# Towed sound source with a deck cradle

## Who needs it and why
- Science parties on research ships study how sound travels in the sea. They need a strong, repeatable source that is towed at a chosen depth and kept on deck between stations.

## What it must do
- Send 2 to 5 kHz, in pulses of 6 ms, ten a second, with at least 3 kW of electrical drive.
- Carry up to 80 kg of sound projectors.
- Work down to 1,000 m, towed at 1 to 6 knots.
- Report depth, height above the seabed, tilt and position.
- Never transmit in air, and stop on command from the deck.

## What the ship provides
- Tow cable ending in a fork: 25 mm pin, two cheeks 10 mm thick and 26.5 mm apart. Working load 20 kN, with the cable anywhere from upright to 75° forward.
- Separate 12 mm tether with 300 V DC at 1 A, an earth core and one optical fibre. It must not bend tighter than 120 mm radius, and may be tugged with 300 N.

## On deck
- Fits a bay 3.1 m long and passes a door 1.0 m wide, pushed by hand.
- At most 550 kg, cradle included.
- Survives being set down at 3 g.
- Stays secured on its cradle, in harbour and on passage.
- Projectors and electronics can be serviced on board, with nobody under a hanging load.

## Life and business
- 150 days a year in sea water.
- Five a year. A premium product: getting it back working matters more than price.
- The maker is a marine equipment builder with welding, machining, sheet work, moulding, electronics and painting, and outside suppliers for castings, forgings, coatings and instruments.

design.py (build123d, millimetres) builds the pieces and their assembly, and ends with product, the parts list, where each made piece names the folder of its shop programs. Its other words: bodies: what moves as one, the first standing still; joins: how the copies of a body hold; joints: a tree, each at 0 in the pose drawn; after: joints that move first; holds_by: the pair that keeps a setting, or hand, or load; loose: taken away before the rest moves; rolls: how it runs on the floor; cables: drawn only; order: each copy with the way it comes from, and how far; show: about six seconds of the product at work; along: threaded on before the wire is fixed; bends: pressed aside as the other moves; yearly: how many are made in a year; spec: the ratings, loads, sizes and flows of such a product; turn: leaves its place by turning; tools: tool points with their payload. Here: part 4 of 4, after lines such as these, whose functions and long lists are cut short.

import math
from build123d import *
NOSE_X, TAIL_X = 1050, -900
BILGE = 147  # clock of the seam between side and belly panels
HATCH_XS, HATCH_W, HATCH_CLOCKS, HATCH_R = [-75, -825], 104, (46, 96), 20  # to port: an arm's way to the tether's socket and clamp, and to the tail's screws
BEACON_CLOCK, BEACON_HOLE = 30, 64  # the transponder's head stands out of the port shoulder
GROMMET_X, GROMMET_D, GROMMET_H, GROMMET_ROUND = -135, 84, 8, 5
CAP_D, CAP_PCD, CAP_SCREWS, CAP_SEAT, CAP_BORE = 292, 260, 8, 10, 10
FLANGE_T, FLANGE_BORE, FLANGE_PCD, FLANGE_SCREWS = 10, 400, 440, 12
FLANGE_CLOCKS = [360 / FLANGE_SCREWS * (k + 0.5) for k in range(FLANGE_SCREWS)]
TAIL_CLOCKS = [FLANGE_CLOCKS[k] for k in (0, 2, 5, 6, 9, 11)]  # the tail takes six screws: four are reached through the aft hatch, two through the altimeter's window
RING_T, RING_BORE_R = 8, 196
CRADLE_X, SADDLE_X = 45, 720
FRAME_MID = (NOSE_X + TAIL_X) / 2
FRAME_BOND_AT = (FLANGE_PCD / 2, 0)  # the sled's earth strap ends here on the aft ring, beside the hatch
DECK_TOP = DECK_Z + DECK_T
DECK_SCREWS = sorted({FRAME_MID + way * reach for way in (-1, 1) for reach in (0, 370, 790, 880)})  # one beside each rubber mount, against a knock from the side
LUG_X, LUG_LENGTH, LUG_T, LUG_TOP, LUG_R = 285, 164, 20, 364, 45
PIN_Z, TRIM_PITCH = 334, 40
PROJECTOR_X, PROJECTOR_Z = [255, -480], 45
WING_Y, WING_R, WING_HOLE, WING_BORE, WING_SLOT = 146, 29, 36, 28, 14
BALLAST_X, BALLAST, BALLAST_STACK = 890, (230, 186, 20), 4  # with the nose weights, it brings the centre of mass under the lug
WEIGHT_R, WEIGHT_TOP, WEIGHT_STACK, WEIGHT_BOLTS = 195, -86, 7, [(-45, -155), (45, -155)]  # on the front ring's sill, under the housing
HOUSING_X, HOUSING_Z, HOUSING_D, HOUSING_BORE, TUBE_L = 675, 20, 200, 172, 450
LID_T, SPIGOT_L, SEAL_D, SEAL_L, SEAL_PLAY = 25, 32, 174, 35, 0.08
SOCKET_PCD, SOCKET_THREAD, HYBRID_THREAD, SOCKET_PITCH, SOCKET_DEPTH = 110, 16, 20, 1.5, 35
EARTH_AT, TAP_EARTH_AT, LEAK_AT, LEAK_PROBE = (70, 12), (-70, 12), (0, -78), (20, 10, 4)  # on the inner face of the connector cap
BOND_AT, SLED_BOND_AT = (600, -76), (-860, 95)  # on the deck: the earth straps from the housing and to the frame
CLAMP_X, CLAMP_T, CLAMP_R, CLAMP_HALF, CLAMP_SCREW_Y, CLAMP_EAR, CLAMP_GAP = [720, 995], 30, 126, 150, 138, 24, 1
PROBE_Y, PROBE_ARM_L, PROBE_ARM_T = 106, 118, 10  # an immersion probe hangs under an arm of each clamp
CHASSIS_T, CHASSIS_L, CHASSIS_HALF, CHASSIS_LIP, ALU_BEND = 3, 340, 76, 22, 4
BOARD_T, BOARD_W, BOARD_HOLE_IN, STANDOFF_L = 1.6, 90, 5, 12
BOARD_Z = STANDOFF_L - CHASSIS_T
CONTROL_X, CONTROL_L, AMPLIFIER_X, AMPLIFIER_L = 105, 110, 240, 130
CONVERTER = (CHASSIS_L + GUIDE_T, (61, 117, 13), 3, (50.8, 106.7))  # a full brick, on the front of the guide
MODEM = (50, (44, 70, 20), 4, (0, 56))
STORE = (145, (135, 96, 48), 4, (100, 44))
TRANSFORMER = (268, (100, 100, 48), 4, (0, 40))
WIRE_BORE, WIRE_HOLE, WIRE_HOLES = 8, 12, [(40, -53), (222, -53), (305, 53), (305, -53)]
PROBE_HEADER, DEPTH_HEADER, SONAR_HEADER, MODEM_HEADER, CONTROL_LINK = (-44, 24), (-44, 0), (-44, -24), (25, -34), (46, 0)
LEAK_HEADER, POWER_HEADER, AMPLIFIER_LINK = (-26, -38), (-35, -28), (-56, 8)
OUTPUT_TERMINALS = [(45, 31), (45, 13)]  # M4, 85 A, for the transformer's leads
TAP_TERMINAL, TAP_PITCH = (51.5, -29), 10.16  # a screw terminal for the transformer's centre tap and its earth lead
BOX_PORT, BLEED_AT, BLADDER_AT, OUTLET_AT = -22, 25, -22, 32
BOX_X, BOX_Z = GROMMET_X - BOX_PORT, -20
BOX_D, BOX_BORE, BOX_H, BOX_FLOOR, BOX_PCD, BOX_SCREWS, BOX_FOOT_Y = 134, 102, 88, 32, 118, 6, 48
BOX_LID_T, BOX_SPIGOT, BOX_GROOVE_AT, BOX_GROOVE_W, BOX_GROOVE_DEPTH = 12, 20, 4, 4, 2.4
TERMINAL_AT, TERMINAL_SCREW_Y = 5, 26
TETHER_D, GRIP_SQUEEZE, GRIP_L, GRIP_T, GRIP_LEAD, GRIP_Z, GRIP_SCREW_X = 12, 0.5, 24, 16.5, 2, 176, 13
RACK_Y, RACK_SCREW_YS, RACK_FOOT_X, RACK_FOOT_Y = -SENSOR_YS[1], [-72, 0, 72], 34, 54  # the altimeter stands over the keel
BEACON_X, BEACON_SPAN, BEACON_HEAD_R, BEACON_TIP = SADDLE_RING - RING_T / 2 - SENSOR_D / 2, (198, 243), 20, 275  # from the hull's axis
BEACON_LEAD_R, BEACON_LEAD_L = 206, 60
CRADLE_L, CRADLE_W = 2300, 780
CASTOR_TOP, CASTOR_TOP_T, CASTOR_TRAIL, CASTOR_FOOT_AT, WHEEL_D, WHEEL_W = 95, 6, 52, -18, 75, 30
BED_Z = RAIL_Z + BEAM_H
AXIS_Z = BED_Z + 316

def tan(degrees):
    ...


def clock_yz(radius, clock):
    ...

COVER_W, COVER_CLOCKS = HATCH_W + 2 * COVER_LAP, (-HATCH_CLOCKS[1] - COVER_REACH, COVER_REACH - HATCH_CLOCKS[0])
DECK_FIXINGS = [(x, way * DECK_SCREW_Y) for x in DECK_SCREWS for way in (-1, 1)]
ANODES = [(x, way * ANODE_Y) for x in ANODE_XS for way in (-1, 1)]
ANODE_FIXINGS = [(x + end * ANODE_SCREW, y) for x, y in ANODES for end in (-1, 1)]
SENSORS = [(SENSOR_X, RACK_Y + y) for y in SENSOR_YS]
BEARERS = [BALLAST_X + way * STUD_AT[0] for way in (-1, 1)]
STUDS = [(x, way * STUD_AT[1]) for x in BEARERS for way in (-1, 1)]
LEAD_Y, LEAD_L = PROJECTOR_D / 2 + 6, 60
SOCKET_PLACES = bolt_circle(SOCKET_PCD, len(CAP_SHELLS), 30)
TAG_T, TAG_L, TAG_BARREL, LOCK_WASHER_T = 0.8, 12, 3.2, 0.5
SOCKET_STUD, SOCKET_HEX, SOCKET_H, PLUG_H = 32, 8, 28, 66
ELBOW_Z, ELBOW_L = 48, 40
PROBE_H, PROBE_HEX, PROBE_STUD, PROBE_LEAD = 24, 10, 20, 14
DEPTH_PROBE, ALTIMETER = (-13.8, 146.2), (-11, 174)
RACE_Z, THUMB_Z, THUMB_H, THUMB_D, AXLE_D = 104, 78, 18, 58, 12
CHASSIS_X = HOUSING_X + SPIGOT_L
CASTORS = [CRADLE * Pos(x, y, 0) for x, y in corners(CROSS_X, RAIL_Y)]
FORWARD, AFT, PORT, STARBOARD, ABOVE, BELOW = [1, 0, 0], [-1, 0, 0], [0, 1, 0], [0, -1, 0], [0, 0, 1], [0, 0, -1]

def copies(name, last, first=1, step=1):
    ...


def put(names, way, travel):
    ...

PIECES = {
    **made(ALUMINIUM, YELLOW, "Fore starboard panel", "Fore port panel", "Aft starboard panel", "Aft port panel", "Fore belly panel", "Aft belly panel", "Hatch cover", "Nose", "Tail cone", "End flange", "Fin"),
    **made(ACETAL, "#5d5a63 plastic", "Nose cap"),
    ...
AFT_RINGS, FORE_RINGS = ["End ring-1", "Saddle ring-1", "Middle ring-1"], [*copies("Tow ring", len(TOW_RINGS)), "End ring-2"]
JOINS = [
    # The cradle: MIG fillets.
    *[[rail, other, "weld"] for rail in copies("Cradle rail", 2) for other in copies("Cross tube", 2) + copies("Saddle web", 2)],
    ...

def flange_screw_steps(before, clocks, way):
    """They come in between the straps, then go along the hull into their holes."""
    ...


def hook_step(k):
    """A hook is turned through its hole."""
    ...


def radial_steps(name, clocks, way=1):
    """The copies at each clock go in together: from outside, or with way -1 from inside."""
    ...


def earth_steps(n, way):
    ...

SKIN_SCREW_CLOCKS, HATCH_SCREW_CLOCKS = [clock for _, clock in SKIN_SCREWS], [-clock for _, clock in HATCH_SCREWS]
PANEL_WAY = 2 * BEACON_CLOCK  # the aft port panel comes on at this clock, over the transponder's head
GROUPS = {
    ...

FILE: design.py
    "sled": [
        {"put": ["Equipment deck-1"]}, put(["Weld nut-1", *copies("Anode nut", len(ANODE_FIXINGS))], ABOVE, 15), *earth_steps(3, ABOVE), *earth_steps(5, ABOVE),
        put(copies("Anode", len(ANODES)), ABOVE, 60), put(copies("Anode screw", len(ANODE_FIXINGS)), ABOVE, 15),
        put(copies("Rubber mount", 8), ABOVE, 15), put(copies("Mount screw", 8), BELOW, 15),
        put("@fore projector", ABOVE, 40), put("@aft projector", ABOVE, 40), put(copies("Mount screw", 16, 9), ABOVE, 15),
        put(copies("Housing saddle", 2), ABOVE, 20), put(copies("Saddle screw", 4), BELOW, 30), put("@housing", ABOVE, 120),
        put(copies("Housing clamp", 2), ABOVE, 120), put(copies("Clamp screw", 4), ABOVE, 50),
        {"put": copies("Immersion probe", 2), "path": [[0, 0, -PROBE_STUD - 0.5], [0, 60, 0]]}, put(copies("Probe nut", 2), ABOVE, 15),
        put("@junction box", ABOVE, 40), put(copies("Stand screw", 4), ABOVE, 20), put(copies("Deck nut", 4), BELOW, 15),
        put("Sensor rack-1", ABOVE, 20), put(copies("Rack screw", 2), BELOW, 25), put(["Depth probe-1", "Altimeter-1"], ABOVE, 120),
        put("Sensor clamp-1", AFT, 40), put(copies("Sensor screw", len(RACK_SCREW_YS)), AFT, 65),
        put(["Probe plug-1", *copies("Cable plug", 2), *copies("Projector plug", 2), "Hybrid plug-1"], AFT, 20)],
    "crown": [{"put": ["Crown strap-1"]}, put("Tether bracket-1", BELOW, 20)],
    "tether clamp": [{"put": ["Tether clamp-1"]}, put("Bend restrictor-1", PORT, 50), put("Tether clamp-2", PORT, 50)],
    **{f"rail {n}": [{"put": [f"Deck rail-{n}"]}, put(copies("Deck seat", n * len(DECK_SCREWS), (n - 1) * len(DECK_SCREWS) + 1), ABOVE, 10)] for n in (1, 2)},
    "towed body": [
        {"put": ["@rail 1"]}, put(AFT_RINGS, AFT, 700), put(FORE_RINGS, FORWARD, 1100), put("@rail 2", AFT, 2000), put(copies("Ballast bearer", len(BEARERS)), BELOW, 120),
        put(copies("Spine cheek", 2), ABOVE, 80), put("@crown", ABOVE, 60),
        *[put(f"Bilge strap-{k + 1}", [0, *clock_yz(1, way * BILGE)], 20) for k, way in enumerate((1, -1))],
        put(copies("Dowel", 2), FORWARD, 15), put(copies("Dowel", 4, 3), AFT, 15), put(copies("Slide strip", 2), ABOVE, 20),
        put("@lug", ABOVE, 90), put(copies("Lug washer", 4), STARBOARD, 10), put(copies("Lug bolt", 4), STARBOARD, 80), put(copies("Lug washer", 8, 5), PORT, 35), put(copies("Lug nut", 4), PORT, 35),
        put("@sled", AFT, 2100), put(copies("Deck screw", len(DECK_FIXINGS)), ABOVE, 15), {"put": ["Stop screw-1"], "path": [[0, 0, 100], [20, 0, 0], [0, -220, 0]]},
        *earth_steps(6, FORWARD), put("Transponder-1", AFT, 30), put("Transponder yoke-1", AFT, 60), put(copies("Yoke screw", 2), AFT, 40),
        put("Crown grommet-1", ABOVE, 30), put("@tether clamp", ABOVE, 100), put(copies("Tether screw", 2), PORT, 45),
        *[put(name, FORWARD, 20) for name in copies("Nose weight", WEIGHT_STACK)], put(copies("Weight washer", 2), FORWARD, 10), put(copies("Weight bolt", 2), FORWARD, 190),
        put(copies("Weight washer", 4, 3), AFT, 35), put(copies("Weight nut", 2), AFT, 35),
        put("@nose", FORWARD, 160), *flange_screw_steps(0, FLANGE_CLOCKS, -1), put("@tail", AFT, 80), *flange_screw_steps(FLANGE_SCREWS, TAIL_CLOCKS, 1),
        put(copies("Ballast stud", len(STUDS)), BELOW, 60), *[put(name, BELOW, 150) for name in copies("Ballast plate", BALLAST_STACK)],
        put(copies("Ballast washer", len(STUDS)), BELOW, 30), put(copies("Ballast nut", len(STUDS)), BELOW, 30),
        put("Nose cap-1", FORWARD, 20), put(copies("Nose cap screw", CAP_SCREWS), FORWARD, 30), put("Fore belly panel-1", BELOW, 40), put("Aft belly panel-1", BELOW, 40),
        *[put(f"Fore {side} panel-1", [0, *clock_yz(1, way * BILGE / 2)], 300) for side, way in (("starboard", 1), ("port", -1))],
        put("@hatch panel", [0, *clock_yz(1, -PANEL_WAY)], 300), put("Aft starboard panel-1", [0, *clock_yz(1, BILGE / 2)], 300),
        *radial_steps("Skin screw", SKIN_SCREW_CLOCKS),
        put(copies("Hatch cover", len(HATCH_XS)), [0, *clock_yz(1, sum(COVER_CLOCKS) / 2)], 20), *radial_steps("Hatch screw", HATCH_SCREW_CLOCKS),
        put("Thrust washer-1", STARBOARD, 10), put("Fork spacer-1", STARBOARD, 10), put("Tow pin-1", STARBOARD, 80), put("Thrust washer-2", PORT, 45), put("Fork spacer-2", PORT, 45),
        put("Castle nut-1", PORT, 35), put("Split pin-1", ABOVE, 45)],
}


def members(group):
    names = [name for step in GROUPS[group] for name in step["put"]]
    return [copy for name in names for copy in (members(name[1:]) if name[0] == "@" else [name])]


CASTOR_SWIVELS = [[f"Castor {part}-{n}" for part in ("body", "thumbwheel", "foot")] for n in range(1, 5)]
WEBBINGS = ["Lower lashing-1", "Upper lashing-1"]
PIN_SET = ["Tow pin-1", *copies("Fork spacer", 2), *copies("Thrust washer", 2), "Castle nut-1", "Split pin-1"]
TOW_POINT = [LUG_X, 0, AXIS_Z + PIN_Z]


def cable(diameter, finish, *route):
    """A cable in the hull, straight between the points of its route, and bent at four diameters."""
    points = [Vector(point) + Vector(0, 0, AXIS_Z) for point in route]
    ways = [(b - a).normalized() for a, b in zip(points, points[1:])]
    through = [(points[0], ways[0])]
    for corner, before, after in zip(points[1:], ways, ways[1:]):
        setback = 4 * diameter * tan(before.get_angle(after) / 2)
        through += [(corner - before * setback, before), (corner + after * setback, after)]
    through.append((points[-1], ways[-1]))
    return {"d": diameter, "finish": finish, "through": [["hull", list(point), list(way)] for point, way in through]}


def to_plug(lane, leaves, arrives, k, shift=0):
    """The end of a route: out of its lane through the wings, and across to a plug of the housing."""
    y, z = SOCKET_PLACES[k][0], SOCKET_PLACES[k][1] + HOUSING_Z + shift
    return [(leaves, *lane), (arrives, y, z), (HOUSING_X - LID_T - PLUG_H, y, z)]


def wire(diameter, finish, *route):
    """A lead in the housing; its route is measured on the chassis."""
    return cable(diameter, finish, *[(CHASSIS_X + x, y, HOUSING_Z + z) for x, y, z in route])


def from_socket(k, up=0, aside=0):
    y, z = SOCKET_PLACES[k]
    return [(x, y + aside, z + up) for x in (SOCKET_STUD - LID_T - SPIGOT_L, 12)]


def to_header(board_x, header, height):
    return [(board_x + header[0], header[1], z) for z in (height, BOARD_Z + BOARD_T)]


# The electrics. Nothing on the body is driven; its one load is the pair of projectors.
# 300 V DC, 1 A: ship's tether -> crown grommet -> tether clamp -> hybrid socket on the junction box -> terminal strip -> hybrid cable (two cores, earth, one fibre) -> converter.
# Earth: the tether's earth core -> terminal strip -> hybrid cable -> earth screw inside the connector cap -> strap from its outside to the sled, which carries the anodes
# -> strap to the aft ring (and the deck screws' steel seats) -> frame -> skin screws on bare seats -> skin. The third core of its cable earths each projector with its supports.
# The transformer's centre tap -> 4.4 kOhm and the earth-fault sensor on the amplifier board -> an earth screw of its own. A fault to earth draws 0.11 A at most, and trips from 13 mA.
# 48 V, 6 A: converter -> capacitor store -> fuse -> amplifier board (80 A mean, 130 A at the crest, for 6 ms in 100, in which the store sags 4.4 V; longer sweeps at less power).
# 960 V, 4 A in pulses: amplifier board -> matching transformer -> a three-core cable to each projector, 1.9 kW each.
# 12 V, 1 A and 5 V, 0.1 A: made on the control board from the 48 V of the link cable; 12 V feeds modem and sensors. The gate drivers have their own.
# Depth probe, altimeter, transponder: 12 V and RS-485, a cable each to the control board. Immersion probes: a cable each to its inputs.
# Leak probe: a lead to its input. The inclinometer sits on the control board; the amplifier's shunt and thermistor report through the link cable.
# Stop: the deck's button, fuse and insulation monitor cut the tether. Comparators pull the bridge's enable line low on a dry probe, a leak, overheating or a hung program;
# 170 A in the shunt or a fault to earth latches the gate drivers off until the tether is switched off. The program itself stops on a lost link.
TETHER_LANE, AFT_LANE, FORE_LANE = (WING_Y + 6, PROJECTOR_Z), (WING_Y - 5, PROJECTOR_Z + 6), (WING_Y - 5, PROJECTOR_Z - 6)
DEPTH_LANE, ALTIMETER_LANE, TRANSPONDER_LANE = (-WING_Y + 6, PROJECTOR_Z), (-WING_Y - 4, PROJECTOR_Z - 5), (-WING_Y - 4, PROJECTOR_Z + 6)
PROBE_LANE, PASSING_LANE = (PROBE_Y, HOUSING_Z + CLAMP_R - PROBE_ARM_T - PROBE_HEX / 2), (PROBE_ARM_L + 6, HOUSING_Z + CLAMP_R - 2 * PROBE_ARM_T)
OUTLET_X, TERMINAL_X, TERMINAL_Z = BOX_X + OUTLET_AT, BOX_X + TERMINAL_AT, BOX_Z + BOX_FLOOR + 14
INLET_Z, OUTLET_Z = BOX_Z + BOX_H + BOX_LID_T - SOCKET_STUD, BOX_Z + SOCKET_STUD
ELBOW_X, BEACON_LEAD = HOUSING_X - LID_T - ELBOW_Z, clock_yz(BEACON_LEAD_R, -BEACON_CLOCK)
TAG_WIRE = LOCK_WASHER_T + TAG_BARREL / 2 + 0.1
STRAP_X = HOUSING_X - LID_T - TAG_WIRE
BRICK_X, BRICK_LOW, UNITS_LOW = CONVERTER[0] + CONVERTER[1][2] / 2, -CONVERTER[1][0] / 2, -CHASSIS_T - STORE[1][2]
BLACK, BLUE, RED, FIBRE, GREEN = "black rubber", "#1f4fa8 plastic", "#c0281e plastic", "#e8c41c plastic", "#6fae2a plastic"
POWER_CORE, POWER_PAIR = 3.5, [(-1.9, RED), (1.9, BLACK)]  # two cores of 4 mm2, side by side along the chassis
FROM_STORE, TO_BOARD = [(180, -48), (196, -58), WIRE_HOLES[1]], [(*WIRE_HOLES[1], 50), *to_header(AMPLIFIER_X, POWER_HEADER, 50)]
EARTH_ENTRY, TAP_ENTRY = ((AMPLIFIER_X + TAP_TERMINAL[0] + way * TAP_PITCH / 2, TAP_TERMINAL[1] - 4, BOARD_Z + BOARD_T + 5) for way in (-1, 1))
CABLES = [
    cable(3, RED, (GROMMET_X, 0, INLET_Z), (GROMMET_X, 0, TERMINAL_Z), (TERMINAL_X - 8, 0, TERMINAL_Z)),
    cable(3, RED, (TERMINAL_X + 8, 0, TERMINAL_Z), (OUTLET_X, 0, TERMINAL_Z), (OUTLET_X, 0, OUTLET_Z)),
    cable(2, FIBRE, (GROMMET_X, 4, INLET_Z), (GROMMET_X, 4, INLET_Z - 12), (OUTLET_X, 4, INLET_Z - 12), (OUTLET_X, 4, OUTLET_Z)),
    cable(TETHER_D, "#c98a2b plastic", (OUTLET_X, ELBOW_L, BOX_Z - ELBOW_Z), (OUTLET_X, 130, BOX_Z - ELBOW_Z), (40, *TETHER_LANE), (485, *TETHER_LANE),
          *[(ELBOW_X, y, SOCKET_PLACES[5][1] + HOUSING_Z) for y in (TETHER_LANE[0], SOCKET_PLACES[5][0] + ELBOW_L)]),
    *[cable(8, BLACK, (x + LEAD_L / 2, LEAD_Y, PROJECTOR_Z), (x + 55, LEAD_Y, PROJECTOR_Z), (x + 115, *lane), *to_plug(lane, 460, 505, k)) for x, lane, k in zip(PROJECTOR_X, (FORE_LANE, AFT_LANE), (4, 3))],
    *[cable(6, BLUE, (*at, DECK_TOP + top), (*at, DECK_TOP + top + 50), (-690, *lane), *to_plug(lane, leaves, leaves + 50, k, shift))
      for at, (_, top), lane, leaves, k, shift in zip(SENSORS, (DEPTH_PROBE, ALTIMETER), (DEPTH_LANE, ALTIMETER_LANE), (460, 490), (1, 2), (0, -3.5))],
    cable(6, BLUE, (BEACON_X - BEACON_LEAD_L, *BEACON_LEAD), (-800, *BEACON_LEAD), (-780, -130, 150), (-720, *TRANSPONDER_LANE), *to_plug(TRANSPONDER_LANE, 490, 540, 2, 3.5)),
    cable(4, BLACK, (CLAMP_X[0] - PROBE_LEAD, *PROBE_LANE), *to_plug(PROBE_LANE, 560, 560, 0, 2.5)),
    cable(4, BLACK, (CLAMP_X[1] - PROBE_LEAD, *PROBE_LANE), (940, *PROBE_LANE), (880, *PASSING_LANE), *to_plug(PASSING_LANE, 552, 552, 0, -2.5)),
    cable(3, GREEN, (STRAP_X, -TAG_L, HOUSING_Z), (STRAP_X, BOND_AT[1], HOUSING_Z), *[(x, BOND_AT[1], DECK_TOP + TAG_WIRE) for x in (STRAP_X, BOND_AT[0] + TAG_L)]),
    cable(3, GREEN, *[(TAIL_X + RING_T + TAG_WIRE, FRAME_BOND_AT[0], z) for z in (FRAME_BOND_AT[1] - TAG_L, -30)], (SLED_BOND_AT[0], 135, -30),
          *[(SLED_BOND_AT[0], y, DECK_TOP + TAG_WIRE) for y in (135, SLED_BOND_AT[1] + TAG_L)]),
    wire(3, RED, *from_socket(5, 2), (70, 9, -66), (BRICK_X, 9, -66), (BRICK_X, 9, BRICK_LOW)),
    wire(2, FIBRE, from_socket(5, -2)[0], (4, SOCKET_PLACES[5][0], SOCKET_PLACES[5][1] - 2), (18, 25, -15), (MODEM[0] - MODEM[1][0] / 2, 25, -15)),
    wire(2, GREEN, *from_socket(5, aside=4), (12, EARTH_AT[0], SOCKET_PLACES[5][1]), *[(TAG_WIRE, EARTH_AT[0], EARTH_AT[1] - TAG_L - lead) for lead in (8, 0)]),
    wire(4, RED, (BRICK_X, -9, BRICK_LOW), (BRICK_X, -9, -68), (STORE[0], -9, -68), (STORE[0], -9, UNITS_LOW)),
    *[wire(POWER_CORE, finish, *[(x + aside, y, -36 - aside) for x, y in FROM_STORE], *[(x + aside, y, z) for x, y, z in TO_BOARD]) for aside, finish in POWER_PAIR],
    *[wire(POWER_CORE, finish, *[(WIRE_HOLES[2][0] + aside, y, z) for y, z in ((33, -22), (WIRE_HOLES[2][1], -22), (WIRE_HOLES[2][1], 50))], *to_header(AMPLIFIER_X, terminal, 50))
      for (aside, finish), terminal in zip(POWER_PAIR, OUTPUT_TERMINALS)],
    *[wire(3, BLACK, *from_socket(k), (reach, y, -66), (TRANSFORMER[0], y, -66), (TRANSFORMER[0], y, UNITS_LOW)) for k, reach, y in ((4, 60, 0), (3, 70, -20))],
    wire(3, BLACK, (WIRE_HOLES[3][0], -33, -22), (*WIRE_HOLES[3], -22), (*WIRE_HOLES[3], TAP_ENTRY[2]), TAP_ENTRY),
    wire(2, GREEN, EARTH_ENTRY, *[(x, y, TAP_EARTH_AT[1]) for x, y in ((EARTH_ENTRY[0], -64), (24, -64), (20, -47), (TAG_WIRE, -47), (TAG_WIRE, TAP_EARTH_AT[0] + TAG_L))]),
    wire(2, BLUE, (WIRE_HOLES[0][0], -35, -14), (*WIRE_HOLES[0], -14), (*WIRE_HOLES[0], 32), *to_header(CONTROL_X, MODEM_HEADER, 32)),
    wire(2, BLUE, (LEAK_PROBE[2], *LEAK_AT), (13, *LEAK_AT), (13, LEAK_HEADER[1], -62), (13, LEAK_HEADER[1], 22), *to_header(CONTROL_X, LEAK_HEADER, 22)),
    wire(4, "grey plastic", *to_header(CONTROL_X, CONTROL_LINK, 40)[::-1], *to_header(AMPLIFIER_X, AMPLIFIER_LINK, 40)),
    wire(3, BLUE, from_socket(1)[0], *to_header(CONTROL_X, DEPTH_HEADER, SOCKET_PCD / 2)),
    *[wire(3, BLUE, *from_socket(k), (40, header[1], 38), *to_header(CONTROL_X, header, 38)) for k, header in ((0, PROBE_HEADER), (2, SONAR_HEADER))],
]

ORDER = [
    *[{"group": name, "steps": steps} for name, steps in GROUPS.items()],
    {"put": ["Cradle rail-1"]}, put(copies("Cross tube", 2), BELOW, 20), put("Cradle rail-2", ABOVE, 20), put(copies("Castor plate", 4), BELOW, 20),
    put(copies("Saddle web", 2), ABOVE, 70), put(copies("Saddle band", 2), ABOVE, 150), put(copies("Tread cleat", 4), ABOVE, 20),
    *[put([f"Castor top-{n + 1}", *swivel, f"Castor wheel-{n + 1}"], BELOW, 20) for n, swivel in enumerate(CASTOR_SWIVELS)], put(copies("Castor bolt", 16), BELOW, 25),
    put(copies("Saddle pad", 2), ABOVE, 150), put("@tread", ABOVE, 60),
    put(copies("Tread screw", 4), ABOVE, 15), put(copies("Tread screw", 6, 5), STARBOARD, 15), put(copies("Tread screw", 8, 7), PORT, 15),
    put("@towed body", ABOVE, 300),
    *[hook_step(k) for k in range(4)], *[{"put": [name], "in_place": "threaded"} for name in WEBBINGS],
    put("Ratchet-1", PORT, 40), put("Ratchet-2", STARBOARD, 40), {"put": copies("Webbing roll", 2), "in_place": "wound"},
]

product = {
    "name": "Towed sound source on its deck cradle",
    "yearly": 5,
    "pieces": PIECES,
    "bodies": {
        "cradle": ["Cradle rail-1"],
        "hull": [name for name in members("towed body") if name not in PIN_SET],
        "tow pin": PIN_SET,
        "lashings": WEBBINGS + copies("Ratchet", 2) + copies("Webbing roll", 2),
        **{f"castor {n + 1}": names for n, names in enumerate(CASTOR_SWIVELS)},
        **{f"wheel {n}": [f"Castor wheel-{n}"] for n in range(1, 5)},
    },
    "joins": JOINS,
    "joints": [
        {"name": "unlash", "type": "turn-slide", "on": "cradle", "moves": "lashings", "at": [CRADLE_X, 480, BED_Z + 174], "axis": ABOVE, "about": AFT,
         "range": {"slide": [0, 450], "turn": [0, 180]}, "after": {"unlash.slide": 450}, "loose": True},
        {"name": "hoist", "type": "slide", "on": "cradle", "moves": "tow pin", "at": TOW_POINT, "axis": ABOVE, "range": [0, 1500],
         "after": {"unlash.turn": 180}, "loose": True},
        # On its cable the pin turns from upright to 75 degrees forward. The cable's fork, which ends that range, stays with the winch
        {"name": "tow pin", "type": "hinge", "on": "tow pin", "moves": "hull", "at": TOW_POINT, "axis": STARBOARD, "after": {"unlash.turn": 180, "hoist": 1500}, "holds_by": "load"},
        *[{"name": f"swivel {n + 1}", "type": "hinge", "on": "cradle", "moves": f"castor {n + 1}", "at": list((place * Pos(0, 0, RACE_Z)).position), "axis": ABOVE} for n, place in enumerate(CASTORS)],
        *[{"name": f"wheel {n + 1}", "type": "hinge", "on": f"castor {n + 1}", "moves": f"wheel {n + 1}", "at": list((place * Pos(CASTOR_TRAIL, 0, WHEEL_D / 2)).position), "axis": PORT} for n, place in enumerate(CASTORS)],
    ],
    "bends": [[name, f"Lashing hook-{2 * k + end}"] for k, name in enumerate(WEBBINGS) for end in (1, 2)],
    "rolls": {"along": FORWARD, "wheels": [[f"wheel {n}", f"Castor wheel-{n}"] for n in range(1, 5)]},
    "cables": CABLES,
    "order": ORDER,
    "spec": {
        "size": [2790, CRADLE_W, 990],
        "grams": 495000,
        "volts": 300,
        "watts": 300,
        "ip": 68,  # of housing, junction box and connectors, to 100 bar outside; the hull floods
        "loads": [{"on": "Tow pin-1", "newtons": 20000, "way": [0.26, 0, 0.97], "at": TOW_POINT}],
    },
    "tools": [{"on": "Equipment deck-1", "at": [FRAME_MID, 0, AXIS_Z + PROJECTOR_Z], "payload_kg": 80}],
    "show": [
        {"move": {"roll": -400}, "seconds": 0.8},
        {"move": {"unlash.slide": 450}, "seconds": 0.5},
        {"move": {"unlash.turn": 180}, "seconds": 0.7},
        {"move": {"unlash.slide": 0}, "seconds": 0.3},
        {"move": {"hoist": 900}, "seconds": 1.4},
        {"move": {"tow pin": 15}, "seconds": 0.7},
        {"move": {"tow pin": -10}, "seconds": 1},
        {"move": {"tow pin": 0}, "seconds": 0.6},
    ],
}
